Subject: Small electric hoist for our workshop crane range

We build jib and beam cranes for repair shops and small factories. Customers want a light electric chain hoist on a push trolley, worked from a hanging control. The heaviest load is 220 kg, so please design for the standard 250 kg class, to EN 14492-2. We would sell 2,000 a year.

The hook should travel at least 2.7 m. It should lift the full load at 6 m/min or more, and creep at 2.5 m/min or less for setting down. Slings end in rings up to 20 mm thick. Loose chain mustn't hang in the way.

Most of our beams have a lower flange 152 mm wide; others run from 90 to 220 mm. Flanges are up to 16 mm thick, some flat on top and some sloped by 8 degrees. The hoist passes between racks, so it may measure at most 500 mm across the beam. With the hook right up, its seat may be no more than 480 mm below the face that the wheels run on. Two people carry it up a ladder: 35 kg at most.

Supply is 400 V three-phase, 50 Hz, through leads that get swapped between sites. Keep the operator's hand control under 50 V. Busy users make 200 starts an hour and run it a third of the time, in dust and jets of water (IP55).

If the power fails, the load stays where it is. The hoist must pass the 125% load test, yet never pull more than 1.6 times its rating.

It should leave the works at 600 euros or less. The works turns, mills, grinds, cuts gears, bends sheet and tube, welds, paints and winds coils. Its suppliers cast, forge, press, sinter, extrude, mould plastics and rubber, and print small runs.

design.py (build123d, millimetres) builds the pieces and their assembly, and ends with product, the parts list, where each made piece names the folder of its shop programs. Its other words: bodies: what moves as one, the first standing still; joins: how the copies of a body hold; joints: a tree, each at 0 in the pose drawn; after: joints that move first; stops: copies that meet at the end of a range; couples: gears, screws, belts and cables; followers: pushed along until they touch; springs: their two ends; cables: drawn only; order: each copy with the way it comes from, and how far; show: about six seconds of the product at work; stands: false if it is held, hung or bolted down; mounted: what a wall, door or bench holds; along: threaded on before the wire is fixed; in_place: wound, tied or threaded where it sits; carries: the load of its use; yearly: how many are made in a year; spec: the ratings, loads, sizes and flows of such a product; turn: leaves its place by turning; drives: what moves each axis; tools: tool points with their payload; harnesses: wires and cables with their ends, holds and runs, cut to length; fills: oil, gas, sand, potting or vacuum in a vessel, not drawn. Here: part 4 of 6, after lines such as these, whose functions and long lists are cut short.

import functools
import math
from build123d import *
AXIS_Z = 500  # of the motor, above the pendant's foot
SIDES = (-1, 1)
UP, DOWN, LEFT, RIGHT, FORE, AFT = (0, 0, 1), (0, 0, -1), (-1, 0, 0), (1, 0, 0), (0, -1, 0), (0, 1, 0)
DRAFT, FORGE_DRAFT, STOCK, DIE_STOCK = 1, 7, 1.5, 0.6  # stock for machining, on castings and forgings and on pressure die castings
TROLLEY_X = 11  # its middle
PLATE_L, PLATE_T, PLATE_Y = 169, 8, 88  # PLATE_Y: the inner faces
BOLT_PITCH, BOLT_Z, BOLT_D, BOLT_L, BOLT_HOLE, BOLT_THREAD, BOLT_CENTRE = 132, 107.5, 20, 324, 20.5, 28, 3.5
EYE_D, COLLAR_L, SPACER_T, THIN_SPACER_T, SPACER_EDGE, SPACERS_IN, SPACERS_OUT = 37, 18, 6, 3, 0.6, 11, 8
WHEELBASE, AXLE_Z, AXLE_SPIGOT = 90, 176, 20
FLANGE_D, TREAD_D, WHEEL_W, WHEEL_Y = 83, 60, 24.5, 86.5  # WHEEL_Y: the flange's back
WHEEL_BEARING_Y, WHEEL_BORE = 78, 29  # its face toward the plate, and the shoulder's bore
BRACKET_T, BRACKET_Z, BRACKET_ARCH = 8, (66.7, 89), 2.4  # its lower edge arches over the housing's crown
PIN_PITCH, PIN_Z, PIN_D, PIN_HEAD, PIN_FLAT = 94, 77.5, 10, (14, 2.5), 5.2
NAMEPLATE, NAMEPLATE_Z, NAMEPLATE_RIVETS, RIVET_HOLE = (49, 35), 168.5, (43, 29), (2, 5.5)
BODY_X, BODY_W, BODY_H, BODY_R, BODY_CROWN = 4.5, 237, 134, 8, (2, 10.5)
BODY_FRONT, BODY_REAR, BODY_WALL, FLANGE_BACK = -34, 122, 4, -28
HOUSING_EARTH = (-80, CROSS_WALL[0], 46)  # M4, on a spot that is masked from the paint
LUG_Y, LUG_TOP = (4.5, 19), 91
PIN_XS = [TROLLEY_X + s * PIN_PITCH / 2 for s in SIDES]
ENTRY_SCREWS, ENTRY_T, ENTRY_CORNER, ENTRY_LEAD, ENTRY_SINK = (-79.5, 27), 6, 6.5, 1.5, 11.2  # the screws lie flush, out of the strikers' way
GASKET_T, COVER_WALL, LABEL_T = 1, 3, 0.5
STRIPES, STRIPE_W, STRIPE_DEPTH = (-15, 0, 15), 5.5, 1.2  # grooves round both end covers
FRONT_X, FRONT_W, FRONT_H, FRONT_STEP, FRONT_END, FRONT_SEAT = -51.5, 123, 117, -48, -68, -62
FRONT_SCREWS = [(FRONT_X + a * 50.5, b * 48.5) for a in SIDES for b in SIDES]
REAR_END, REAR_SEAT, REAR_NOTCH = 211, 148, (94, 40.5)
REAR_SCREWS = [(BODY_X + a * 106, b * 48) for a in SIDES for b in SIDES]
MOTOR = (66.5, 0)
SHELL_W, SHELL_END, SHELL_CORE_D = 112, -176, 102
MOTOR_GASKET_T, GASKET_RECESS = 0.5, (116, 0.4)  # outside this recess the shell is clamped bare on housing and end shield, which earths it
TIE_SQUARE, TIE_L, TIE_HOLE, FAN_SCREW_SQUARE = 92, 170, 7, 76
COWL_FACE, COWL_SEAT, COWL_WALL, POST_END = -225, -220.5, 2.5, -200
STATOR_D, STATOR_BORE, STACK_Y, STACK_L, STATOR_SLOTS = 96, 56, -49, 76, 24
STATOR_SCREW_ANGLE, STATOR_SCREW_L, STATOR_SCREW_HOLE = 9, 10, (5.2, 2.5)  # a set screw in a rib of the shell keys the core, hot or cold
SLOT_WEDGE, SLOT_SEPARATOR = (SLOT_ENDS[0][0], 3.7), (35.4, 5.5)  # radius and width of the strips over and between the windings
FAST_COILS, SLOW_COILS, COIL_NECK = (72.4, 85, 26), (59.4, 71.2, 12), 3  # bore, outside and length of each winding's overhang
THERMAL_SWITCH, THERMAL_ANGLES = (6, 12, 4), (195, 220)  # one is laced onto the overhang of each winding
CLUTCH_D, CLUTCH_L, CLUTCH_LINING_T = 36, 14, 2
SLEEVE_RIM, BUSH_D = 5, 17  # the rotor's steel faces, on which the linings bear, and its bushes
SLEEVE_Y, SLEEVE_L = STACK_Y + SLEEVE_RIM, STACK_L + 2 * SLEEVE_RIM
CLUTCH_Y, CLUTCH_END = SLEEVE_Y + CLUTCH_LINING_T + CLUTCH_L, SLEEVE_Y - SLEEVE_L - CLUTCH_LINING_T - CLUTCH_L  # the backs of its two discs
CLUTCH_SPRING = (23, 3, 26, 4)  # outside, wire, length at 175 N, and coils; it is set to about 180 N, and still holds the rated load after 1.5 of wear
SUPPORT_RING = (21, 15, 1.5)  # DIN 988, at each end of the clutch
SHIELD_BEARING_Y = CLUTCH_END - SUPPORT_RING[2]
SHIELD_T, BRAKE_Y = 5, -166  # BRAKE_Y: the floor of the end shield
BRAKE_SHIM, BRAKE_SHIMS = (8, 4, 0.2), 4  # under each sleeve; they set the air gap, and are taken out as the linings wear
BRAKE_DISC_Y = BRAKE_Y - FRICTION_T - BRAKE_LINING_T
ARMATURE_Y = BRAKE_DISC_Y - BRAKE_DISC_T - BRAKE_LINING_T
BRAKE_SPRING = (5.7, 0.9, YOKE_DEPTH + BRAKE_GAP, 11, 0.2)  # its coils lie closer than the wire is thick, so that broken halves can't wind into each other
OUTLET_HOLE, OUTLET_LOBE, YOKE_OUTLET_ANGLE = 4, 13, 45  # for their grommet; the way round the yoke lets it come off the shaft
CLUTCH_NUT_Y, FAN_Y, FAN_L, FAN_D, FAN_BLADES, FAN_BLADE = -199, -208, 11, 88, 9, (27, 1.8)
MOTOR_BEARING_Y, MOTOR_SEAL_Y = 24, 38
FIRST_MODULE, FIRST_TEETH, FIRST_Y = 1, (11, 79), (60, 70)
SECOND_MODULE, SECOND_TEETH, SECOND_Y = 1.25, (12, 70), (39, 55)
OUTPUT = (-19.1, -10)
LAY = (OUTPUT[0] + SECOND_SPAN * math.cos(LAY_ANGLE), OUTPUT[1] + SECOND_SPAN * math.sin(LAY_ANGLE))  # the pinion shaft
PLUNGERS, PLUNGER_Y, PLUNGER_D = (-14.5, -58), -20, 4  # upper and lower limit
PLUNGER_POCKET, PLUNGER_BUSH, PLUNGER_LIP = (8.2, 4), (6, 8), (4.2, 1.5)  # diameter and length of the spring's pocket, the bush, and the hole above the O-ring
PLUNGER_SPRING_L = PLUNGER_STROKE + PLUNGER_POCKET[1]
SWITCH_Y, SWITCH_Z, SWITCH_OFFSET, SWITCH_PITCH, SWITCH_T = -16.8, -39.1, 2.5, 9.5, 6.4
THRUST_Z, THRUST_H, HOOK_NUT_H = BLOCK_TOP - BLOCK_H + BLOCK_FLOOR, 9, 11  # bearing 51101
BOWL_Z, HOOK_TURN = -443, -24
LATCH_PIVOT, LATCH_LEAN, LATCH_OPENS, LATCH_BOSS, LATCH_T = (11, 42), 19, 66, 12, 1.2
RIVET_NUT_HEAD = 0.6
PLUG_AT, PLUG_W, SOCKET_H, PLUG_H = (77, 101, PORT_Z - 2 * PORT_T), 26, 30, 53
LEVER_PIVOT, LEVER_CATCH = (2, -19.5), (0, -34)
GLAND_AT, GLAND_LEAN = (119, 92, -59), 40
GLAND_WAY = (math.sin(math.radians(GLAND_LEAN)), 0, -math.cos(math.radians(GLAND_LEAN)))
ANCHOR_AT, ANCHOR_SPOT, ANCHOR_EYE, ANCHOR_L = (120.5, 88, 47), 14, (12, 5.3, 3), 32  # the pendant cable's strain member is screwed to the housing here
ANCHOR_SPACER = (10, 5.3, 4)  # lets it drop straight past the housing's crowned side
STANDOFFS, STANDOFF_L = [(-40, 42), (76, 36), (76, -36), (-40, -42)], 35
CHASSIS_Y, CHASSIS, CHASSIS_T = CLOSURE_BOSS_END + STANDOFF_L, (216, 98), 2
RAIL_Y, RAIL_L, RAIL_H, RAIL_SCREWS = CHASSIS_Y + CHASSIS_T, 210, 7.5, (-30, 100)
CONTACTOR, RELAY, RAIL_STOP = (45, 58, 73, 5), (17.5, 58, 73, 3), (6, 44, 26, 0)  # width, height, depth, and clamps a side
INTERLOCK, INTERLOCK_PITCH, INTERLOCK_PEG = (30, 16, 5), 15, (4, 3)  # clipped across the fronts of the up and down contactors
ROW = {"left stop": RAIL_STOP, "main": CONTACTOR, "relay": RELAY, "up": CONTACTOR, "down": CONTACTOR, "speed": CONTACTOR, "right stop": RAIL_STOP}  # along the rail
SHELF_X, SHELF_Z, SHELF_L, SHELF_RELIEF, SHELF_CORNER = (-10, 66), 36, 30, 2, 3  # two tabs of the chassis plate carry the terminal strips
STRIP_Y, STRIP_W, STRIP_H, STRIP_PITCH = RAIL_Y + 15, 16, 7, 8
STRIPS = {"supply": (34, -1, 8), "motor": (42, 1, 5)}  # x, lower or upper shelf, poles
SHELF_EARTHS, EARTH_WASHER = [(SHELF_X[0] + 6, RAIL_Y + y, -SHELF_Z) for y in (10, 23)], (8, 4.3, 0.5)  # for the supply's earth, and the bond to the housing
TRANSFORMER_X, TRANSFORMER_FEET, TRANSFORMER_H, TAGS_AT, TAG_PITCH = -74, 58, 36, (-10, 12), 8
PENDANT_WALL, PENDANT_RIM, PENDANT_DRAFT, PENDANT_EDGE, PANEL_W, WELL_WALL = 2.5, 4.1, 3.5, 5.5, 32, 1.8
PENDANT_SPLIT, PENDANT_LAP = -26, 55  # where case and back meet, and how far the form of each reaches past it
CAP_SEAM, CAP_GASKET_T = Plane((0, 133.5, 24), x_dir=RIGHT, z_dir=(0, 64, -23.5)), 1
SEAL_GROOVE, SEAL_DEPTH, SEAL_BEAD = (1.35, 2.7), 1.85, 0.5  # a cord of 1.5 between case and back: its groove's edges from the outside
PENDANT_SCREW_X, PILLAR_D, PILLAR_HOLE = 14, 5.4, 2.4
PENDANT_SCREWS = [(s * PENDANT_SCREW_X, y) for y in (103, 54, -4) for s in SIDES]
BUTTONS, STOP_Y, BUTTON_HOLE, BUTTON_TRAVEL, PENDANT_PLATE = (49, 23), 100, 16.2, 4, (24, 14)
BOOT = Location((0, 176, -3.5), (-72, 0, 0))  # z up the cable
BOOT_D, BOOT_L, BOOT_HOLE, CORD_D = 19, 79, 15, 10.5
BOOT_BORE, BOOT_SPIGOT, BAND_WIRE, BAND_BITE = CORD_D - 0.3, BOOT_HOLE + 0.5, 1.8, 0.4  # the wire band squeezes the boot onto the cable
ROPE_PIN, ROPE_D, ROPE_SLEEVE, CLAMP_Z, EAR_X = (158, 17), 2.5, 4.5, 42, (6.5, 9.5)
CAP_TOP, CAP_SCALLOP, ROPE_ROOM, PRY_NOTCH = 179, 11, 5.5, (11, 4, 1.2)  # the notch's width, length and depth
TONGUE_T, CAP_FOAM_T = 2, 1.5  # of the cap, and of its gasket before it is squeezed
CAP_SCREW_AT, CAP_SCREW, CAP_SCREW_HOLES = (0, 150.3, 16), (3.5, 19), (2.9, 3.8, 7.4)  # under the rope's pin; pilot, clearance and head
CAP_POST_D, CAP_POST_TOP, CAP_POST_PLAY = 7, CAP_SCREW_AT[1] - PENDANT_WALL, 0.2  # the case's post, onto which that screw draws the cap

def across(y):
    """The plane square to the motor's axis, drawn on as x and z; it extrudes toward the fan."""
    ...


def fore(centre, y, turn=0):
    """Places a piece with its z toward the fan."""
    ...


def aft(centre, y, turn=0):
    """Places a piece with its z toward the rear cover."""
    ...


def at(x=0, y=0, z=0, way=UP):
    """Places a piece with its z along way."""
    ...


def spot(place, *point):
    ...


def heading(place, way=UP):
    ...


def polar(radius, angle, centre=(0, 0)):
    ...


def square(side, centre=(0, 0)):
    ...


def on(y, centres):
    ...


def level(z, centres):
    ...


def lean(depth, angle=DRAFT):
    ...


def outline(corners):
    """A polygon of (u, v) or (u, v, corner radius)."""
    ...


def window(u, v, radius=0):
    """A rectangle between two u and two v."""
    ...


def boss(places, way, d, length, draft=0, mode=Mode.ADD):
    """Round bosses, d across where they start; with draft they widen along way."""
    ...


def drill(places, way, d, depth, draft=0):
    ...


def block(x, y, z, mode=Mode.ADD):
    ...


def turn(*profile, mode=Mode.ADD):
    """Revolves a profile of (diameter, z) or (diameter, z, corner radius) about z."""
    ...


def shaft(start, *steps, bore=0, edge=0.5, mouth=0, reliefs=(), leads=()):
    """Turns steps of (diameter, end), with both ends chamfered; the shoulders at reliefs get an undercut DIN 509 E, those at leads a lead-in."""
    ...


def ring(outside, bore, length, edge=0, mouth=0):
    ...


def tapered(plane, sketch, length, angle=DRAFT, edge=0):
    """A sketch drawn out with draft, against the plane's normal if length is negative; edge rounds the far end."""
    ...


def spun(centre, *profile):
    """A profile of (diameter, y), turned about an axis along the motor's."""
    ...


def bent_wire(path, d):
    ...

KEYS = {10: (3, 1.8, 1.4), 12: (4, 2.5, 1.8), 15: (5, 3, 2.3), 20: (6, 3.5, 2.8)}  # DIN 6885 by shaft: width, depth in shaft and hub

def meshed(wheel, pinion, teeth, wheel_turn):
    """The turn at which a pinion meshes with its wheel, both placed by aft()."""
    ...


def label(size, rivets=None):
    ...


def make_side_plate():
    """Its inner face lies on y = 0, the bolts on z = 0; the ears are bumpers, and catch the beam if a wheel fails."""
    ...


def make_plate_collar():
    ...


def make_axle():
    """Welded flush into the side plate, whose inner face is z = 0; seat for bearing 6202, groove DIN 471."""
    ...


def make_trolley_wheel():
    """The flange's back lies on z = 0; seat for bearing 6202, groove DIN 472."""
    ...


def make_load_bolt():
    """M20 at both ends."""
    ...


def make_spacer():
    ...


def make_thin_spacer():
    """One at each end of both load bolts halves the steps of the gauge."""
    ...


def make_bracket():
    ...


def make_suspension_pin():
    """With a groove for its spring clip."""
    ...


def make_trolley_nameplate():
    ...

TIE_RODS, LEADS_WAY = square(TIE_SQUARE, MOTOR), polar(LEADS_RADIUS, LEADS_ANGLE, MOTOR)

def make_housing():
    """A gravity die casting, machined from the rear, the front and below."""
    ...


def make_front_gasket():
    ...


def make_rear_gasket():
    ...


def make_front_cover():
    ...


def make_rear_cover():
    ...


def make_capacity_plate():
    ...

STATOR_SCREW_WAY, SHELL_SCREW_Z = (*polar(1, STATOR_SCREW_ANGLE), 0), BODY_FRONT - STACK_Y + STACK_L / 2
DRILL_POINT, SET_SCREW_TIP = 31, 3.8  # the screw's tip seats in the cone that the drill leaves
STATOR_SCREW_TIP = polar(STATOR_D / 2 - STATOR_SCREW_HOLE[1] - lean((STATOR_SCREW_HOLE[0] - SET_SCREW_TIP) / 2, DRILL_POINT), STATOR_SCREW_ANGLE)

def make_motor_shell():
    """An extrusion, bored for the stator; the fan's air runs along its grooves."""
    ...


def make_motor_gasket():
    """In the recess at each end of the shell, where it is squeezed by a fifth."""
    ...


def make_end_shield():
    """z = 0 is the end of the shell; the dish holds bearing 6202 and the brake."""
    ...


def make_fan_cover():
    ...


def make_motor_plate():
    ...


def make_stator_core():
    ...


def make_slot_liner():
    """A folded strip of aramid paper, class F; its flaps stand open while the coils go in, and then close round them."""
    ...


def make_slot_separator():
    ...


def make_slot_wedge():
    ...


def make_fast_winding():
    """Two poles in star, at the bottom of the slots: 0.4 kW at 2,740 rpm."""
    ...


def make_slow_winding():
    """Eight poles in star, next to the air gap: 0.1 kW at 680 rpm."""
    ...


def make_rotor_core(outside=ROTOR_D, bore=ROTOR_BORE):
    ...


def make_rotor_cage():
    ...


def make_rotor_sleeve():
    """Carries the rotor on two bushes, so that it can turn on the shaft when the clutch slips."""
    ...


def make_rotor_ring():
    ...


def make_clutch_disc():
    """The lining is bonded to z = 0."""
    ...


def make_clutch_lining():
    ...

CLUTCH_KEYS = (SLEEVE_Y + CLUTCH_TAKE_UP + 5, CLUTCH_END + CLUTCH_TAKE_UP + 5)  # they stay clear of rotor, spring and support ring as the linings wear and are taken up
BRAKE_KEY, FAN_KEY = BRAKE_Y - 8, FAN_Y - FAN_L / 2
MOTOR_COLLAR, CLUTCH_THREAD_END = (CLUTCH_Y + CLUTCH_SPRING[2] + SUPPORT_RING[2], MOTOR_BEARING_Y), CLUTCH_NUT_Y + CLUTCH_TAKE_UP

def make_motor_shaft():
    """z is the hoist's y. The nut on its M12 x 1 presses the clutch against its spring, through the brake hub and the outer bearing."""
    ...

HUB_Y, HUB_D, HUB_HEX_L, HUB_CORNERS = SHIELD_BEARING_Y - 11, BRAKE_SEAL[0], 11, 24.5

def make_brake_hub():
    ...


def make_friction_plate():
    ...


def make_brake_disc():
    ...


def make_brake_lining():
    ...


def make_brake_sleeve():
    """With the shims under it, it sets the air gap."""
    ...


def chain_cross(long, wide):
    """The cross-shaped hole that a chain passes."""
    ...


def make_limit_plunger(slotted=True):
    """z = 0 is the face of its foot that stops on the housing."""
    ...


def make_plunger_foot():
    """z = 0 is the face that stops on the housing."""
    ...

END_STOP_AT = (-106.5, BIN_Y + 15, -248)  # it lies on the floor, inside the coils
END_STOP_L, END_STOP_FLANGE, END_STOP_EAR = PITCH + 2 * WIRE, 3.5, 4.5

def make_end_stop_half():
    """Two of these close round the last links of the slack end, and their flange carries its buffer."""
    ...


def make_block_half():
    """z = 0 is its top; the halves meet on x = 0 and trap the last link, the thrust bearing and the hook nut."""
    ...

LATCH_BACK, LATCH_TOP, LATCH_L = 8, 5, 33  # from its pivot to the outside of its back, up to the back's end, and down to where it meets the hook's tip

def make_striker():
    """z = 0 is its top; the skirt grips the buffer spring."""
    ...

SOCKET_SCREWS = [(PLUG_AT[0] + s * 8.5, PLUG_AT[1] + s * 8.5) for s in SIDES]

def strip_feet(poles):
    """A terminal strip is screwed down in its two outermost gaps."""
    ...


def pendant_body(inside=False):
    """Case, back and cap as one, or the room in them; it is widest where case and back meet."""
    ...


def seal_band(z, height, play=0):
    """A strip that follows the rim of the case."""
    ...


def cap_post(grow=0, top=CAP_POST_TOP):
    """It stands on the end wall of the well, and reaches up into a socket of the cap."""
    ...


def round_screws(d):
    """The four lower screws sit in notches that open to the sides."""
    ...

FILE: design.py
def back_room():
    with BuildPart() as room:
        add(pendant_body(True))
        add(tapered(Plane.XY.offset(PENDANT_SPLIT), round_screws(10), -20, -DRAFT), mode=Mode.SUBTRACT)
    return room.part


def make_pendant_back():
    with BuildPart() as part:
        add(pendant_body())
        add(back_room(), mode=Mode.SUBTRACT)
        split(bisect_by=CAP_SEAM, keep=Keep.BOTTOM)
        split(bisect_by=Plane.XY.offset(PENDANT_SPLIT), keep=Keep.BOTTOM)
        add(seal_band(PENDANT_SPLIT, SEAL_BEAD, 0.19))
        drill(level(PENDANT_SPLIT, PENDANT_SCREWS), DOWN, 3.2, PENDANT_WALL)
        add(tapered(Plane.XY.offset(PENDANT_SPLIT - PENDANT_WALL), round_screws(6.4), -15, -DRAFT), mode=Mode.SUBTRACT)
    return part.part


def make_cap_gasket():
    """Closed-cell EPDM, which the cap squeezes by a third."""
    edge = CAP_SEAM.to_local_coords(section(pendant_body(), CAP_SEAM, mode=Mode.PRIVATE))
    extent = edge.bounding_box()
    with BuildPart() as part:
        with BuildSketch():
            add(edge)
            add(outline([(s * half, y, 3) for s in SIDES for half, y in ((extent.max.X - 6.5, extent.min.Y + 3.2), (extent.max.X - 3.3, extent.max.Y - 3.2))[::s]]), mode=Mode.SUBTRACT)
        extrude(amount=CAP_FOAM_T, dir=UP)
    return part.part


def cap_room():
    (y, z), socket = (v - ROPE_ROOM - PENDANT_WALL for v in ROPE_PIN), CAP_POST_D / 2 + PENDANT_WALL
    with BuildPart() as room:
        add(pendant_body(True))
        split(bisect_by=Plane(BOOT).offset(-3), keep=Keep.BOTTOM)
        extrude(Plane.YZ * outline([(y, z + 30), (y, z, 5), (y + 50, z - lean(50)), (y + 50, z + 30)]), amount=PANEL_W, both=True, mode=Mode.SUBTRACT)
        add(tapered(across(y + ROPE_ROOM), window((-socket, socket), (CAP_SCREW_AT[2] - socket, z + 30), socket - 0.5), y + ROPE_ROOM - STOP_Y, 0.6), mode=Mode.SUBTRACT)
        add(cap_post(CAP_POST_PLAY))
    return room.part


def pry_notch():
    (width, length, depth), (_, y, z) = PRY_NOTCH, CAP_SEAM.origin
    return tapered(across(y - 1), window((-width / 2, width / 2), (z - depth, z + 3), 0.8), -length - CAP_GASKET_T - 1, 3 * DRAFT)


def cap_moulding():
    """Takes the cable's boot and the relief rope, whose pull goes straight down the cap screw into the case; the case's upper screws pass through its two tongues."""
    y, z = ROPE_PIN
    screw, x = PENDANT_SCREWS[0][1], PENDANT_SCREW_X
    with BuildPart() as tongues:
        grow = lambda end: (end - screw - 4) * lean(1, 0.6)
        extrude(Plane.YZ * outline([(end, PENDANT_SPLIT + TONGUE_T / 2 + s * (TONGUE_T / 2 + grow(end))) for s in SIDES for end in (screw - 5, y)[::s]]), amount=30, both=True)
        with BuildSketch(Plane.XY.offset(PENDANT_SPLIT)):
            for s in SIDES:
                add(outline([(s * u, v) for u, v in ((x - 4, screw - 5), (x + 4, screw - 5), (x + 5, 117), (x + 9, 117), (x + 4, y), (x - 5, y))]))
        extrude(amount=10, both=True, mode=Mode.INTERSECT)
        add(pendant_body(), mode=Mode.INTERSECT)
    with BuildPart() as boot_seat:
        half = BOOT_D / 2 + 1.7
        add(tapered(across(CAP_TOP - 10), window((-half, half), (-3 * half, z - ROPE_ROOM - PENDANT_WALL), 4), -12, -DRAFT))
        split(bisect_by=Plane(BOOT))
    with BuildPart() as part:
        add(pendant_body())
        split(bisect_by=across(CAP_TOP))
        for room in (cap_room(), boot_seat.part, pry_notch()):
            add(room, mode=Mode.SUBTRACT)
        add(tapered(across(CAP_TOP), window((-EAR_X[0] - 0.5, EAR_X[0] + 0.5), (z - ROPE_ROOM, z + 20), 3), CAP_TOP - y + ROPE_ROOM, edge=2.4), mode=Mode.SUBTRACT)
        for s in SIDES:
            add(tapered(across(CAP_TOP), window((s * CAP_SCALLOP, s * PANEL_W), (z - ROPE_ROOM, z + 20), 3), CAP_TOP - y, edge=2), mode=Mode.SUBTRACT)
        split(bisect_by=CAP_SEAM.offset(CAP_GASKET_T))
        add(tongues.part)
        drill([CAP_SCREW_AT], FORE, CAP_SCREW_HOLES[1], PENDANT_WALL, DRAFT)
        drill([CAP_SCREW_AT], AFT, CAP_SCREW_HOLES[2], ROPE_ROOM, -DRAFT)
        drill([(-EAR_X[1], y, z)], RIGHT, 3.2, 2 * EAR_X[1])
        for s in SIDES:
            drill([(s * EAR_X[1], y, z)], (s, 0, 0), 8, 12, -DRAFT)
    return part.part


def make_pendant_cap():
    with BuildPart() as part:
        add(cap_moulding())
        drill([spot(BOOT, 0, 0, 1)], heading(BOOT, DOWN), BOOT_HOLE, 12)
        drill(level(PENDANT_SPLIT - 1, PENDANT_SCREWS[:2]), UP, 3.2, TONGUE_T + 2)
    return part.part


def make_cable_boot():
    with BuildPart() as part:
        turn((BOOT_BORE, -10), (BOOT_HOLE - 1, -10), (BOOT_SPIGOT, -9), (BOOT_SPIGOT, 0), (BOOT_D + 2, 0), (BOOT_D + 2, 6), (BOOT_D, 28), (BOOT_D, BOOT_L, 1), (BOOT_BORE, BOOT_L))
    return part.part


def make_pendant_plate():
    return label(PENDANT_PLATE)


# ---------------------------------------------------------------- Bought parts

BEARINGS = {"6001": (12, 28, 8), "6004": (20, 42, 12), "6202": (15, 35, 11)}


def hexagon(flats, z, mode=Mode.ADD):
    extrude(Plane.XY.offset(z[0]) * outline([polar(flats / math.sqrt(3), 60 * k) for k in range(6)]), amount=z[1] - z[0], mode=mode)


@functools.cache
def cap_screw(d, length):
    head, socket = {2: (3.8, 1.5), 3: (5.5, 2.5), 4: (7, 3), 5: (8.5, 4)}[d]
    with BuildPart() as part:
        turn((0, -length), (0.76 * d, -length), (d, 0.12 * d - length), (d, 0), (head, 0), (head, 0.9 * d), (head - 0.16 * d, d), (0, d))
        hexagon(socket, (0.45 * d, d), Mode.SUBTRACT)
    return part.part


@functools.cache
def pan_screw(d, length, point=0.12):
    head, height = {2.9: (5.5, 2.4), 3: (5.6, 2.4), 3.5: (7, 2.6), 4: (8, 3.1), 5: (9.5, 3.7)}[d]
    with BuildPart() as part:
        turn((0, -length), (d * max(1 - 2 * point, 0.2), -length), (d, point * d - length), (d, 0), (head, 0), (head, 0.45 * height), (0.85 * head, 0.8 * height), (0.55 * head, height), (0, height))
        extrude(Plane.XY.offset(height) * chain_cross(0.5 * head, 0.2 * d), amount=-0.6 * height, mode=Mode.SUBTRACT)
    return part.part


@functools.cache
def sunk_screw(length):
    """ISO 10642 M5; the top of its head lies on z = 0."""
    with BuildPart() as part:
        turn((0, -length), (4, -length), (5, 0.5 - length), (5, (5 - ENTRY_SINK) / 2), (ENTRY_SINK, 0), (0, 0))
        hexagon(3, (-2, 0), Mode.SUBTRACT)
    return part.part


def set_screw(length):
    """ISO 4026 M5; it runs down from z = 0."""
    with BuildPart() as part:
        turn((0, -length), (SET_SCREW_TIP, -length), (5, 0.6 - length), (5, 0), (0, 0))
        hexagon(2.5, (-3, 0), Mode.SUBTRACT)
    return part.part


@functools.cache
def nut(d, flats, height, collar=0):
    corners, edge = flats / math.cos(math.radians(30)) + 0.01, flats / 16
    with BuildPart() as part:
        turn((d, 0), (flats - 0.01, 0), (corners, edge), (corners, height - edge), (flats - 0.01, height), (d, height))
        hexagon(flats, (0, height), Mode.INTERSECT)
        if collar:
            turn((d, height), (0.94 * flats, height), (0.8 * flats, collar), (d, collar))
    return part.part

@functools.cache
def bearing(number):
    """Inner and outer ring."""
    bore, outside, width = BEARINGS[number]
    race, lip = bore + 0.32 * (outside - bore), outside - 0.25 * (outside - bore)
    with BuildPart() as outer:
        turn((race + 0.1, 0.3), (lip, 0.3), (lip, 0), (outside, 0), (outside, width), (lip, width), (lip, width - 0.3), (race + 0.1, width - 0.3))
    return ring(race, bore, width), outer.part


SHAFT_CIRCLIPS = {10: (9.6, 1, 1.8, 3.3, 1.5, 2.4, 3), 12: (11.5, 1, 1.8, 3.3, 1.7, 3.3, 3.4), 15: (14.3, 1, 2.2, 3.6, 1.7, 3.3, 3.4), 20: (19, 1.2, 2.6, 4, 2, 3.6, 4)}  # DIN 471
BORE_CIRCLIPS = {35: (37, 1.5, 3.4, 5.4, 2.5, 6.8), 42: (44.5, 1.75, 4.1, 5.9, 2.5, 7.1)}  # DIN 472


@functools.cache
def shaft_circlip(d):
    groove, thick, width, lug, hole, gap, lug_width = SHAFT_CIRCLIPS[d]
    inner, eye = groove / 2, (gap + lug_width) / 2
    with BuildPart() as part:
        with BuildSketch() as flat:
            with Locations((0, 0.2 * width)):
                Circle(inner + 0.8 * width)
            with Locations(*[(s * eye, -0.6 * inner) for s in SIDES]):
                Rectangle(lug_width, inner + lug, align=(Align.CENTER, Align.MAX))
            Circle(inner + lug, mode=Mode.INTERSECT)
            Circle(inner, mode=Mode.SUBTRACT)
            Rectangle(gap, inner + 2 * lug, align=(Align.CENTER, Align.MAX), mode=Mode.SUBTRACT)
            fillet(flat.vertices(), 0.15 * width)
            with Locations(*[(s * eye, -math.sqrt((inner + lug - hole) ** 2 - eye**2)) for s in SIDES]):
                Circle(hole / 2, mode=Mode.SUBTRACT)
        extrude(amount=thick)
    return part.part


@functools.cache
def bore_circlip(d):
    groove, thick, width, lug, hole, gap = BORE_CIRCLIPS[d]
    outer = groove / 2
    reach, eye = outer - lug + hole, gap / 2 + hole
    angle = math.degrees(math.asin(eye / reach))
    with BuildPart() as part:
        with BuildSketch() as flat:
            Circle(outer + width)
            with Locations((0, -0.2 * width)):
                Circle(outer - 0.8 * width, mode=Mode.SUBTRACT)
            with Locations(Rot(0, 0, angle) * Pos(-gap / 4, -outer)):
                Rectangle(2 * hole + gap / 2, 2 * lug)
            mirror(about=Plane.YZ)
            Circle(outer, mode=Mode.INTERSECT)
            Rectangle(gap, groove, align=(Align.CENTER, Align.MAX), mode=Mode.SUBTRACT)
            fillet(flat.vertices(), 0.2 * width)
            with Locations(*[polar(reach, 270 + s * angle) for s in SIDES]):
                Circle(hole / 2, mode=Mode.SUBTRACT)
        extrude(amount=thick)
    return part.part


@functools.cache
def spring_pin(d, length):
    """ISO 8752, as it sits in its hole; it runs down from z = 0."""
    lead = {3: 0.6, 4: 0.75, 5: 1}[d]
    with BuildPart() as part:
        turn((0.6 * d, 0), (0.8 * d, 0), (d, -lead), (d, lead - length), (0.8 * d, -length), (0.6 * d, -length))
        block((-0.06 * d, 0.06 * d), (-d, 0), (-length, 0), Mode.SUBTRACT)
    return part.part


def e_clip():
    with BuildPart() as part:
        shaft(0, (7, 0.6), bore=3.2, edge=0)
        block((-1.35, 1.35), (0, 4), (0, 1), Mode.SUBTRACT)
    return part.part


def shaft_seal(d, outside, width=7):
    """The air side lies on z = 0."""
    with BuildPart() as part:
        turn((d + 3, 0), (outside, 0, 0.5), (outside, width, 0.5), (outside - 3, width), (outside - 3, 2), (d + 4.5, 2), (d + 5, width - 0.4), (d + 3, width - 0.4), (d, 5), (d + 3, 2))
    return part.part


def end_cap(outside, width):
    """A rubber-covered steel cup; its shut side lies on z = 0."""
    with BuildPart() as part:
        turn((0, 0), (outside, 0, 0.5), (outside, width, 0.5), (outside - 3, width), (outside - 3, 1), (0, 1))
    return part.part


@functools.cache
def o_ring(bore, cord):
    with BuildPart() as part:
        Torus((bore + cord) / 2, cord / 2)
    return part.part


def key(d, length):
    """DIN 6885 A, placed as it lies on +x of a shaft d."""
    width, depth, _ = KEYS[d]
    with BuildPart() as part:
        with BuildSketch():
            SlotOverall(length, width)
        extrude(amount=width)
        flats = part.faces().sort_by(Axis.Z)
        chamfer(flats[0].edges() + flats[-1].edges(), 0.2 if width < 5 else 0.3)
    return Plane((d / 2 - depth, 0, 0), x_dir=UP, z_dir=RIGHT).location * part.part


def coil_spring(outside, wire, length, coils, flat=0.5):
    """flat is the part of a coil that lies flat at each end."""
    steps = 12 * (coils + 1)
    rise = lambda k: min(max((k - 12 * flat) / (steps - 24 * flat), 0), 1)
    with BuildPart() as part:
        bent_wire(Wire([Edge.make_spline([Vector(*polar((outside - wire) / 2, 30 * k), wire / 2 + (length - wire) * (rise(k - 1) + 2 * rise(k) + rise(k + 1)) / 4) for k in range(steps + 1)])]), wire)
    return part.part


LATCH_LEGS = ((-4.1, -1, -6), (LATCH_BACK - LATCH_T - 0.4, 1, -14))  # on the hook, and on the latch


def latch_spring():
    """A torsion spring about the latch's pivot."""
    tips = Vector(LATCH_LEGS[0]), Vector(LATCH_LEGS[1]).rotate(Axis.Y, -LATCH_LEAN)
    with BuildPart() as part:
        boss([(0, -1.6, 0)], AFT, 6.2, 3.2)
        for root, tip in zip((Vector(-2.5, -1, 0.5), Vector(2.1, 1, 1.4)), tips):
            boss([root], tip - root, 0.8, (tip - root).length)
        drill([(0, -2, 0)], AFT, 4.4, 4)
    return part.part


def clutch_nut():
    with BuildPart() as part:
        shaft(0, (21, 5), (18, 7.6), bore=12)
        with PolarLocations(10.5, 4):
            Box(3, 3, 12, mode=Mode.SUBTRACT)
    return part.part


def thrust_bearing():
    """51101: housing washer, balls in their cage, shaft washer."""
    ball, track = 4.762, 9.5

    def washer(bore, outside):
        with BuildPart() as part:
            shaft(0, (outside, (THRUST_H - 0.55 * ball) / 2), bore=bore, edge=0)
            fillet(part.edges().filter_by(GeomType.CIRCLE).group_by(Axis.Z)[0], 0.3)
            with Locations((0, 0, THRUST_H / 2 + 0.02 * ball - 0.02)):
                Torus(track, 0.52 * ball, mode=Mode.SUBTRACT)
        return part.part

    lower, upper = washer(13, 26), washer(12, 25.8)
    with BuildPart() as balls:
        shaft(-0.175 * ball, (2 * track + 1.16 * ball, 0.175 * ball), bore=2 * track - 1.16 * ball, edge=0)
        with PolarLocations(track, 11):
            Sphere(ball / 2)
    return lower, Pos(0, 0, THRUST_H / 2) * balls.part, Location((0, 0, THRUST_H), (180, 0, 0)) * upper


@functools.cache
def rivet_nut():
    """M5 with a reduced head, before it is set."""
    with BuildPart() as part:
        turn((5.6, RIVET_NUT_HEAD), (7.9, RIVET_NUT_HEAD), (7.9, 0), (6.9, 0), (6.9, -11.5), (6.1, -11.9), (5, -11.9), (5, -6.4), (5.6, -6.4))
        with Locations((0, 0, -6.25)):
            with PolarLocations(3.45, 24):  # knurl
                Box(0.3, 0.414, 11.3, mode=Mode.SUBTRACT)
    return part.part


@functools.cache
def tie_rod():
    with BuildPart() as part:
        shaft(-TIE_L, (5, 0), edge=0.6)
    return part.part


def drive_rivet():
    with BuildPart() as part:
        turn((0, -5), (2, -5), (2, 0), (3.6, 0), (3.6, 1.2, 1), (0, 1.2))
    return part.part


def grease_plug():
    with BuildPart() as part:
        shaft(-8, (10, 0), (14, 3))
        hexagon(5, (-2, 3), Mode.SUBTRACT)
    return part.part


def breather():
    """Air passes its membrane and the holes under its cap; grease does not."""
    with BuildPart() as part:
        shaft(-8, (10, 0), (12, 7))
        hexagon(14, (0, 4))
        drill([(0, 0, -8)], UP, 5, 11)
        drill([(-7, 0, 5.2)], RIGHT, 1.5, 14)
    return part.part


def standoff():
    with BuildPart() as part:
        hexagon(8, (0, STANDOFF_L))
        boss([(0, 0, 0)], DOWN, 5, 7)
        drill([(0, 0, STANDOFF_L)], DOWN, 5, 11)
    return part.part


def microswitch():
    """Case, button and solder tags; the button points to +y."""
    middle, tags = SWITCH_T / 2, (-8, 0.8, 8)
    with BuildPart() as case:
        block((-9.9, 9.9), (-2.9, 7.3), (0, SWITCH_T))
        chamfer(case.edges().filter_by(Axis.Z), 0.4)
        drill([(s * SWITCH_PITCH / 2, 0, 0) for s in SIDES], UP, 2.35, SWITCH_T)
        drill([(-SWITCH_OFFSET, 5.1, middle)], AFT, 2.1, 3)
        with BuildSketch(Plane.XY.offset(SWITCH_T - 1.2)):  # seam of its lid
            add(window((-9.9, 9.9), (-2.9, 7.3)))
            add(window((-9.7, 9.7), (-2.7, 7.1)), mode=Mode.SUBTRACT)
        extrude(amount=0.15, mode=Mode.SUBTRACT)
    with BuildPart() as button:
        boss([(-SWITCH_OFFSET, 6.1, middle)], AFT, 2, 2.8)
        fillet(button.edges().group_by(Axis.Y)[-1], 0.4)
    with BuildPart() as terminals:
        for x in tags:
            block((x - 0.25, x + 0.25), (-9.3, -2.9), (middle - 1.6, middle + 1.6))
        drill([(-10, -7.1, middle)], RIGHT, 1.6, 20)
    return case.part, button.part, terminals.part


@functools.cache
def toothed_washer(outside, bore, thickness):
    """DIN 6797 A, pressed flat."""
    with BuildPart() as part:
        with BuildSketch():
            Circle(outside / 2)
            Circle(bore / 2, mode=Mode.SUBTRACT)
            with PolarLocations(outside / 2, 8):
                Rectangle((outside - bore) / 2, outside / 7, mode=Mode.SUBTRACT)
        extrude(amount=thickness)
    return part.part


@functools.cache
def thermal_switch():
    width, length, height = THERMAL_SWITCH
    with BuildPart() as part:
        extrude(window((-width / 2, width / 2), (-length / 2, length / 2), 1), amount=height)
        fillet(part.edges().group_by(Axis.Z)[-1], 0.8)
    return part.part


def top_hat_rail():
    """EN 60715, 35 x 7.5."""
    half = [(13.5, 0), (13.5, 6.5), (17.5, 6.5), (17.5, 7.5), (12.5, 7.5), (12.5, 1)]
    with BuildPart() as part:
        extrude(Plane.YZ * outline(half + [(-y, z) for y, z in reversed(half)]), amount=RAIL_L / 2, both=True)
        drill([(x - BODY_X, 0, 0) for x in RAIL_SCREWS], UP, 4.5, 1)
    return part.part


def spaced(count, pitch):
    return [(k - (count - 1) / 2) * pitch for k in range(count)]


def rail_shoulder(depth):
    """The height of a rail device's shoulders, and that of the wires' mouths under them."""
    return RAIL_H + 0.7 * depth, RAIL_H + 0.7 * depth - 9


@functools.cache
def rail_device(width, height, depth, poles):
    """It hangs on a rail whose foot is z = 0, with a row of screw clamps on each shoulder; each clamp takes two wires."""
    (shoulder, mouth), ways = rail_shoulder(depth), spaced(poles, width / max(poles, 1))
    with BuildPart() as part:
        block((-width / 2, width / 2), (-height / 2, height / 2), (3, shoulder))
        block((-width / 2, width / 2), (-0.3 * height, 0.3 * height), (3, RAIL_H + depth))
        chamfer(part.edges().group_by(Axis.Z)[-1], 1)
        block((-width, width), (-16, 16), (0, RAIL_H), Mode.SUBTRACT)
        block((-width, width), (-17.55, 17.55), (6.45, RAIL_H), Mode.SUBTRACT)
        for s in SIDES if poles else ():
            drill([(x, s * 0.4 * height, shoulder) for x in ways], DOWN, 5, 3)
            with Locations(*[(x, s * 0.4 * height, shoulder - 3) for x in ways]):
                Box(0.8, 4.4, 2, mode=Mode.SUBTRACT)
            drill([(x, s * height / 2, mouth) for x in ways], (0, -s, 0), 4, 8)
        if width == CONTACTOR[0]:  # sockets over the contact carrier, for an interlock
            drill([(x, 0, RAIL_H + depth) for x in spaced(2, width - INTERLOCK_PITCH)], DOWN, *INTERLOCK_PEG)
    return part.part


def interlock():
    """Its rocker lets only one of two contactors close."""
    width, height, depth = INTERLOCK
    with BuildPart() as part:
        block((-width / 2, width / 2), (-height / 2, height / 2), (0, depth))
        chamfer(part.edges().group_by(Axis.Z)[-1], 1)
        boss([(x, 0, 0) for x in spaced(2, INTERLOCK_PITCH)], DOWN, *INTERLOCK_PEG)
    return part.part


def transformer():
    """With two tabs 4.8 for each winding."""
    with BuildPart() as part:
        block((-9, 9), (-TRANSFORMER_FEET / 2 - 5, TRANSFORMER_FEET / 2 + 5), (0, 1.5))
        extrude(window((-18, 18), (-16, 16), 5), amount=TRANSFORMER_H)
        block((-27, 27), (-22.5, 22.5), (8, 28))
        drill([(0, s * TRANSFORMER_FEET / 2, 0) for s in SIDES], UP, 4.5, 1.5)
        with Locations((TAGS_AT[0], 0, TRANSFORMER_H + 3)):
            with GridLocations(TAG_PITCH, 2 * TAGS_AT[1], 2, 2):
                Box(0.5, 4.8, 6)
    return part.part


def terminal_strip(poles):
    ways = spaced(poles, STRIP_PITCH)
    with BuildPart() as part:
        block((-poles * STRIP_PITCH / 2, poles * STRIP_PITCH / 2), (-STRIP_W / 2, STRIP_W / 2), (0, STRIP_H))
        boss([(x, s * 3.5, STRIP_H) for x in ways for s in SIDES], UP, 5, 6)
        drill([(x, s * 3.5, STRIP_H + 2) for x in ways for s in SIDES], UP, 3.6, 4)
        drill([(x, -STRIP_W / 2, STRIP_H / 2) for x in ways], AFT, 3, STRIP_W)
        drill([(x, 0, 0) for x in strip_feet(poles)], UP, 3.2, STRIP_H)
    return part.part


@functools.cache
def grommet(hole, bore, panel, outside, lip):
    """The panel reaches down from z = 0."""
    with BuildPart() as part:
        turn((bore, lip, 0.4 * lip), (outside, lip, 0.7 * lip), (outside, 0), (hole, 0), (hole, -panel), (outside, -panel), (outside, -panel - lip, 0.7 * lip), (bore, -panel - lip, 0.4 * lip))
    return part.part


def socket():
    """Size 3A; it hangs from z = 0."""
    half = PLUG_W / 2
    with BuildPart() as part:
        extrude(window((0.5 - half, half - 0.5), (0.5 - half, half - 0.5), 3), amount=-SOCKET_H)
        extrude(window((-half - 2, half + 2), (-half - 0.8, half + 0.8), 5), amount=-3)
        extrude(Plane.XY.offset(-SOCKET_H) * window((-half - 0.8, half + 0.8), (-half - 0.8, half + 0.8), 3), amount=6.5)
        boss(on(-half - 3.5, [LEVER_PIVOT]), AFT, 6, PLUG_W + 7)
        block((-10.5, 10.5), (-10.5, 10.5), (-SOCKET_H, 8 - SOCKET_H), Mode.SUBTRACT)
        drill([(x - PLUG_AT[0], y - PLUG_AT[1], 0) for x, y in SOCKET_SCREWS], DOWN, 3, 8)
    return part.part


def plug():
    half, foot = PLUG_W / 2, -SOCKET_H - PLUG_H
    with BuildPart() as part:
        extrude(Plane.XY.offset(foot) * window((-half, half), (-half, half), 3), amount=PLUG_H)
        turn((0, foot), (PLUG_W - 0.5, foot), (35, foot + 19), (35, 0), (0, 0), mode=Mode.INTERSECT)
        block((-10.5, 10.5), (-10.5, 10.5), (-SOCKET_H, 8 - SOCKET_H))
        boss(on(-half - 3, [LEVER_CATCH]), AFT, 4, PLUG_W + 6)
    return part.part


def plug_lever():
    inside, catch = PLUG_W / 2 + 1, LEVER_CATCH[1] - 2
    with BuildPart() as part:
        with BuildSketch(across(0)):
            add(outline([(7, -16), (13.5, -28, 14), (inside + 1.2, -34), (inside + 1.2, -42.5), (-2, -42.5, 5), (-7.5, catch, 0.6), (4.5, catch, 1.5), (3.5, -29, 4), (-1, -24)]))
            with Locations(LEVER_PIVOT):
                Circle(6.5)
                Circle(3.05, mode=Mode.SUBTRACT)
            SlotArc(Edge.make_three_point_arc((6, -25), (8.6, -29.5), (9.5, -34.5)), 2.4, mode=Mode.SUBTRACT)
        extrude(amount=inside + 1.2, both=True)
        block((-20, inside), (-inside, inside), (-50, 0), Mode.SUBTRACT)
        thumb = [(inside, -42), (inside, -47, 5), (25, -53), (25.5, -52), (inside + 1.2, -46.2, 4), (inside + 1.2, -42)]
        extrude(across(0) * outline(thumb), amount=5, both=True)
    return part.part


def gland(flats, height, cable, thread=0):
    with BuildPart() as part:
        turn((0, 0), (flats - 2, 0), (flats - 2, height, 4), (0, height))
        hexagon(flats, (0, 0.22 * height))
        hexagon(flats - 1, (0.28 * height, 0.76 * height))
        with PolarLocations(flats / 2, 6):  # the dome nut's ribs
            block((-2, 2), (-1.2, 1.2), (0.28 * height, 0.76 * height))
        turn((0, 0), (1.12 * flats, 0), (1.12 * flats, height), (0, height), mode=Mode.INTERSECT)
        if thread:
            boss([(0, 0, 0)], DOWN, thread, 8)
        drill([(0, 0, -8)], UP, cable + 0.1, height + 8)
    return part.part


def pendant_switch(bezel, height, head):
    """Body of a 16 mm switch, with its bezel on z = 0 and a well for the head."""
    with BuildPart() as part:
        extrude(window((-bezel[0] / 2, bezel[0] / 2), (-bezel[1] / 2, bezel[1] / 2), 4), amount=height)
        fillet(part.edges().group_by(Axis.Z)[-1], 2)
        shaft(-24, (14.5, -9), (16, 0), edge=0)
        drill([(0, 0, height)], DOWN, 8.1, height + 2 + BUTTON_TRAVEL)
        if head:
            extrude(Plane.XY.offset(height) * window((-6.6, 6.6), (-7.6, 7.6), 4), amount=-BUTTON_TRAVEL - 1, mode=Mode.SUBTRACT)
    return part.part


def button_head():
    with BuildPart() as part:
        extrude(Plane.XY.offset(7) * window((-6.5, 6.5), (-7.5, 7.5), 4), amount=2.5)
        boss([(0, 0, -2)], UP, 8, 9)
    return part.part


def stop_head():
    with BuildPart() as part:
        turn((0, -2), (8, -2), (8, 4 + BUTTON_TRAVEL), (27, 4 + BUTTON_TRAVEL), (27, 15), (26.4, 15), (26, 23, 1.2), (0, 23.5))
    return part.part


ROPE_BEND = (ROPE_SLEEVE + ROPE_D) / 2


def relief_rope():
    """The sling by which the pendant hangs from the clamp on its cable, about its pin."""
    top = CLAMP_Z + 23
    with BuildPart() as part:
        with BuildLine(Plane.YZ) as path:
            Line((-ROPE_BEND, top), (-ROPE_BEND, 0))
            ThreePointArc((-ROPE_BEND, 0), (0, -ROPE_BEND), (ROPE_BEND, 0))
            Line((ROPE_BEND, 0), (ROPE_BEND, top))
        bent_wire(path.wire(), ROPE_D)
    return part.part


def rope_clamp():
    """A duplex rope clip on a double wire band, which its screw draws tight."""
    y, band = (BOOT.inverse() * Pos(0, *ROPE_PIN)).position.Y, (BOOT_D + BAND_WIRE) / 2 - BAND_BITE
    with BuildPart() as part:
        for z in (-4.5, 4.5):
            with Locations((0, 0, z)):
                Torus(band, BAND_WIRE / 2)
            for s in SIDES:
                root, tip = Vector(*polar(band, 270 + s * 60), z), Vector(s * 4, y + 6.5, z)
                boss([root], tip - root, 1.6, (tip - root).length)
        extrude(across(y + 7.5) * window((-6, 6), (-13, 13), 2), amount=2.5)
        for z, height in ((-13, 8.5), (-3, 6), (4.5, 8.5)):
            extrude(Plane.XY.offset(z) * window((-4.5, 4.5), (y - 5.5, y + 6), 2), amount=height)
        add(Plane((4.5, y, 0), z_dir=RIGHT).location * pan_screw(4, 20))
        add(Plane((-4.5, y, 0), z_dir=LEFT).location * nut(4, 7, 3.2))
        drill([(0, y + s * ROPE_BEND, -13) for s in SIDES], UP, ROPE_D, 26)
    return part.part


def rope_terminal():
    """An eye that is swaged onto the strain member; its shank points to -y."""
    outside, _, thick = ANCHOR_EYE
    with BuildPart() as part:
        add(ring(*ANCHOR_EYE))
        block((-ROPE_D, ROPE_D), (-outside, 2 - outside / 2), (0, thick))
        add(spun((0, thick / 2), (0, 3 - outside), (ROPE_D, 3 - outside), (5.5, -outside), (5.5, -ANCHOR_L), (ROPE_D, -ANCHOR_L), (ROPE_D, -outside - 1), (0, -outside - 1)))
    return part.part


# ---------------------------------------------------------------- Places

HOIST = at()
PLATES = [Location((TROLLEY_X, s * PLATE_Y, AXIS_Z + BOLT_Z), (0, 0, 90 + 90 * s)) for s in SIDES]
WHEELS = [(TROLLEY_X + a * WHEELBASE / 2, s) for s in SIDES for a in SIDES]  # x and side
BOLT_XS = [TROLLEY_X + a * BOLT_PITCH / 2 for a in SIDES]
BOLT_ENDS = [(x, s) for s in SIDES for x in BOLT_XS]
LAY_TURN = meshed(OUTPUT, LAY, SECOND_TEETH, 0)
MOTOR_TURN = meshed(LAY, MOTOR, FIRST_TEETH, LAY_TURN)
HOOK = Location((0, 0, AXIS_Z + BOWL_Z), (0, 0, HOOK_TURN))
LATCH_AXIS = HOOK * Pos(LATCH_PIVOT[0], 0, LATCH_PIVOT[1])
LATCH = LATCH_AXIS * Rot(0, -LATCH_LEAN, 0)
END_STOP = at(*END_STOP_AT, AFT)
SLACK_BUFFER = at(*END_STOP_AT, FORE) * Pos(0, 0, END_STOP_L / 2)
SWITCHES = [fore((x - SWITCH_OFFSET, SWITCH_Z), SWITCH_Y, 180) for x in PLUNGERS]
PLUG = at(*PLUG_AT)
PLUG_GLAND, PLUG_GLAND_H = PLUG * Location((0, 0, -SOCKET_H - PLUG_H), (180, 0, 0)), 25
GLAND, GLAND_H = at(*GLAND_AT, GLAND_WAY), 23
TRANSFORMER = fore((TRANSFORMER_X, 0), CHASSIS_Y)
ANCHOR = at(*ANCHOR_AT, RIGHT) * Pos(0, 0, ANCHOR_SPACER[2])
THERMALS = [aft(polar((bore + outside) / 4, angle, MOTOR), STACK_Y + overhang, -angle) for (bore, outside, overhang), angle in zip((SLOW_COILS, FAST_COILS), THERMAL_ANGLES)]
SLOTS = [fore(MOTOR, STACK_Y, k * 360 / STATOR_SLOTS) for k in range(STATOR_SLOTS)]
EARTHS = [*[at(*place, DOWN) for place in SHELF_EARTHS], at(*HOUSING_EARTH, FORE)]


def inward(x, side, y, z):
    """Places a piece on one side of the trolley, with its z toward the beam."""
    return at(x, side * y, z, (0, -side, 0))


def outward(x, side, y, z):
    return at(x, side * y, z, (0, side, 0))


def in_slots(radius):
    """Places a strip across each slot of the stator."""
    return [place * Plane((radius, 0, 0), x_dir=UP, z_dir=RIGHT).location for place in SLOTS]


def in_row(name):
    """Places a device on the rail."""
    widths, k = [size[0] for size in ROW.values()], list(ROW).index(name)
    return aft((BODY_X - sum(widths) / 2 + sum(widths[:k]) + widths[k] / 2, 0), RAIL_Y)


def on_shelf(name):
    """Places a terminal strip."""
    x, side, _ = STRIPS[name]
    return at(x, STRIP_Y, side * SHELF_Z, (0, 0, side))


def pin_clip(d):
    """A sheet safety clip that slides up into the groove of a pin d and folds over its end."""
    half = d / 2 + 3
    with BuildPart() as part:
        with BuildSketch():
            add(window((-half, half), (-10, 8), 1))
            Circle(d / 2 - 1, mode=Mode.SUBTRACT)
            add(outline([(1.4 - d / 2, 0), (d / 2 - 1.4, 0), (d / 2 - 1.4, 4), (d / 2, 9), (-d / 2, 9), (1.4 - d / 2, 4)]), mode=Mode.SUBTRACT)
        extrude(amount=0.6)
        block((1 - half, half - 1), (-10, -9.4), (0, 3))
        extrude(Plane.XY.offset(2.4) * window((1 - half, half - 1), (-10, d / 2 + 1.5)), amount=0.6)
        drill([(0, 0, 1)], UP, d + 0.2, 3)
    return part.part


if __name__ == "__main__":
    side_plate, collar, axle, wheel, spacer, thin_spacer = make_side_plate(), make_plate_collar(), make_axle(), make_trolley_wheel(), make_spacer(), make_thin_spacer()
    load_bolt, suspension_pin, plunger, block_half, stop_half = make_load_bolt(), make_suspension_pin(), make_limit_plunger(), make_block_half(), make_end_stop_half()
    clutch_disc, clutch_lining, brake_lining, brake_sleeve = make_clutch_disc(), make_clutch_lining(), make_brake_lining(), make_brake_sleeve()
    (switch_case, switch_button, switch_tags), (thrust_lower, thrust_balls, thrust_upper) = microswitch(), thrust_bearing()
    circlip_15, circlip_35, lock_nut = shaft_circlip(15), bore_circlip(35), nut(5, 8, 4.7, 6.2)
    motor_gasket, plunger_spring = make_motor_gasket(), coil_spring(7.6, 0.6, PLUNGER_SPRING_L, 2)
    support_ring, brake_shim, plunger_bush = ring(*SUPPORT_RING), ring(*BRAKE_SHIM), ring(PLUNGER_BUSH[0], PLUNGER_D, PLUNGER_BUSH[1])
    brake_spring, plunger_foot, sealing_ring = coil_spring(*BRAKE_SPRING), make_plunger_foot(), ring(13.5, 10.2, 1)
    liner, separator, wedge, striker = make_slot_liner(), make_slot_separator(), make_slot_wedge(), make_striker()
    assembly = Compound(children=[
        HOIST * make_housing(),  # Housing-1
        *[place * side_plate for place in PLATES],  # Side plate
        *[inward(x, s, PLATE_Y, BOLT_Z) * collar for x, s in BOLT_ENDS],  # Plate collar
        *[inward(x, s, PLATE_Y, AXLE_Z) * axle for x, s in WHEELS],  # Axle
        *[inward(x, s, WHEEL_Y, AXLE_Z) * wheel for x, s in WHEELS],  # Trolley wheel
        *[inward(x, s, WHEEL_BEARING_Y, AXLE_Z) * bearing("6202")[0] for x, s in WHEELS],  # Wheel bearing inner
        *[inward(x, s, WHEEL_BEARING_Y, AXLE_Z) * bearing("6202")[1] for x, s in WHEELS],  # Wheel bearing outer
        *[inward(x, s, WHEEL_BEARING_Y - 11, AXLE_Z) * circlip_15 for x, s in WHEELS],  # Shaft circlip 15
        *[inward(x, s, WHEEL_BEARING_Y - 11, AXLE_Z) * circlip_35 for x, s in WHEELS],  # Bore circlip 35
        *[aft((x, BOLT_Z), 0) * load_bolt for x in BOLT_XS],  # Load bolt
        *[outward(x, s, BRACKET_T / 2 + k * SPACER_T, BOLT_Z) * spacer for k in range(SPACERS_IN) for x, s in BOLT_ENDS],  # Spacer
        *[outward(x, s, PLATE_Y + PLATE_T + k * SPACER_T, BOLT_Z) * spacer for k in range(SPACERS_OUT) for x, s in BOLT_ENDS],  # Spacer
        *[outward(x, s, PLATE_Y + PLATE_T + SPACERS_OUT * SPACER_T, BOLT_Z) * thin_spacer for x, s in BOLT_ENDS],  # Thin spacer
        *[outward(x, s, PLATE_Y + PLATE_T + SPACERS_OUT * SPACER_T + THIN_SPACER_T, BOLT_Z) * Rot(0, 0, 25) * nut(BOLT_D, 30, 10) for x, s in BOLT_ENDS],  # Load bolt nut
        fore((TROLLEY_X, BOLT_Z), BRACKET_T / 2) * make_bracket(),  # Bracket-1
        *[fore((x, PIN_Z), LUG_Y[1]) * suspension_pin for x in PIN_XS],  # Suspension pin
        *[fore((x, PIN_Z), -LUG_Y[1] - 0.25) * pin_clip(PIN_D) for x in PIN_XS],  # Pin clip
        fore((TROLLEY_X, NAMEPLATE_Z), -PLATE_Y - PLATE_T) * make_trolley_nameplate(),  # Trolley nameplate-1
        *[fore((TROLLEY_X + a * NAMEPLATE_RIVETS[0], NAMEPLATE_Z + b * NAMEPLATE_RIVETS[1]), -PLATE_Y - PLATE_T - LABEL_T) * drive_rivet() for a, b in square(1)],  # Drive rivet

        fore((0, 0), BODY_FRONT) * make_front_gasket(),  # Front gasket-1
        HOIST * make_front_cover(),  # Front cover-1
        *[fore(c, FRONT_SEAT) * cap_screw(5, 40) for c in FRONT_SCREWS],  # Front cover screw
        fore((FRONT_X, 0), FRONT_END + STRIPE_DEPTH) * make_capacity_plate(),  # Capacity plate-1
        fore((0, 0), BODY_REAR + GASKET_T) * make_rear_gasket(),  # Rear gasket-1
        HOIST * make_rear_cover(),  # Rear cover-1
        *[aft(c, REAR_SEAT) * cap_screw(5, 35) for c in REAR_SCREWS],  # Rear cover screw

        fore(MOTOR, BODY_FRONT) * make_motor_shell(),  # Motor shell-1
        *[fore(MOTOR, y) * motor_gasket for y in (BODY_FRONT, SHELL_END + MOTOR_GASKET_T)],  # Motor gasket
        fore(MOTOR, STACK_Y) * make_stator_core(),  # Stator core-1
        fore(MOTOR, BODY_FRONT) * Plane((*STATOR_SCREW_TIP, SHELL_SCREW_Z), z_dir=STATOR_SCREW_WAY).offset(STATOR_SCREW_L).location * set_screw(STATOR_SCREW_L),  # Stator screw-1
        *[place * liner for place in SLOTS],  # Slot liner
        fore(MOTOR, STACK_Y) * make_fast_winding(),  # Fast winding-1
        *[place * separator for place in in_slots(SLOT_SEPARATOR[0])],  # Slot separator
        fore(MOTOR, STACK_Y) * make_slow_winding(),  # Slow winding-1
        *[place * wedge for place in in_slots(SLOT_WEDGE[0])],  # Slot wedge
        *[place * thermal_switch() for place in THERMALS],  # Thermal switch
        fore(MOTOR, SHELL_END) * make_end_shield(),  # End shield-1
        fore(LEADS_WAY, SHELL_END - SHIELD_T) * grommet(OUTLET_HOLE, 2, SHIELD_T, 5.8, 1.2),  # Brake grommet-1
        *[fore(c, BODY_FRONT + 15 - TIE_L) * tie_rod() for c in TIE_RODS],  # Tie rod
        *[fore(c, SHELL_END - SHIELD_T) * lock_nut for c in TIE_RODS],  # Tie nut
        fore(MOTOR, SHELL_END) * make_fan_cover(),  # Fan cover-1
        *[fore(c, COWL_SEAT) * cap_screw(5, 30) for c in square(FAN_SCREW_SQUARE, MOTOR)],  # Fan cover screw
        fore(MOTOR, COWL_FACE + LABEL_T) * make_motor_plate(),  # Motor plate-1
        aft(MOTOR, 0, MOTOR_TURN) * make_motor_shaft(),  # Motor shaft-1
        aft(MOTOR, MOTOR_SEAL_Y) * shaft_seal(15, 26),  # Motor seal-1
        *[aft(MOTOR, y) * bearing("6202")[0] for y in (MOTOR_BEARING_Y, SHIELD_BEARING_Y - 11)],  # Motor bearing inner
        *[aft(MOTOR, y) * bearing("6202")[1] for y in (MOTOR_BEARING_Y, SHIELD_BEARING_Y - 11)],  # Motor bearing outer
        aft(MOTOR, MOTOR_BEARING_Y + 11) * circlip_15,  # Shaft circlip 15-5
        fore(MOTOR, MOTOR_BEARING_Y) * circlip_35,  # Bore circlip 35-5
        fore(MOTOR, STACK_Y) * make_rotor_core(),  # Rotor core-1
        fore(MOTOR, STACK_Y) * make_rotor_cage(),  # Rotor cage-1
        fore(MOTOR, SLEEVE_Y) * make_rotor_sleeve(),  # Rotor sleeve-1
        fore(MOTOR, STACK_Y - STACK_L) * make_rotor_ring(),  # Rotor ring-1
        *[place * ring(BUSH_D, 15, 15) for place in (fore(MOTOR, SLEEVE_Y), aft(MOTOR, SLEEVE_Y - SLEEVE_L))],  # Rotor bush

        *[place * clutch_disc for place in (aft(MOTOR, CLUTCH_Y - CLUTCH_L, MOTOR_TURN), fore(MOTOR, CLUTCH_END + CLUTCH_L, -MOTOR_TURN))],  # Clutch disc
        *[place * clutch_lining for place in (aft(MOTOR, SLEEVE_Y), fore(MOTOR, SLEEVE_Y - SLEEVE_L))],  # Clutch lining
        *[aft(MOTOR, y, MOTOR_TURN) * key(15, 10) for y in CLUTCH_KEYS],  # Clutch key
        aft(MOTOR, CLUTCH_Y) * coil_spring(*CLUTCH_SPRING),  # Clutch spring-1
        *[fore(MOTOR, y) * support_ring for y in (MOTOR_COLLAR[0], CLUTCH_END)],  # Support ring
        fore(MOTOR, CLUTCH_NUT_Y) * clutch_nut(),  # Clutch nut-1
        fore(MOTOR, HUB_Y, -MOTOR_TURN) * make_brake_hub(),  # Brake hub-1
        aft(MOTOR, BRAKE_KEY, MOTOR_TURN) * key(12, 14),  # Hub key-1
        fore(MOTOR, BRAKE_Y) * make_friction_plate(),  # Friction plate-1
        fore(MOTOR, BRAKE_DISC_Y, -MOTOR_TURN) * make_brake_disc(),  # Brake disc-1
        *[aft(MOTOR, y) * brake_lining for y in (BRAKE_DISC_Y, ARMATURE_Y)],  # Brake lining
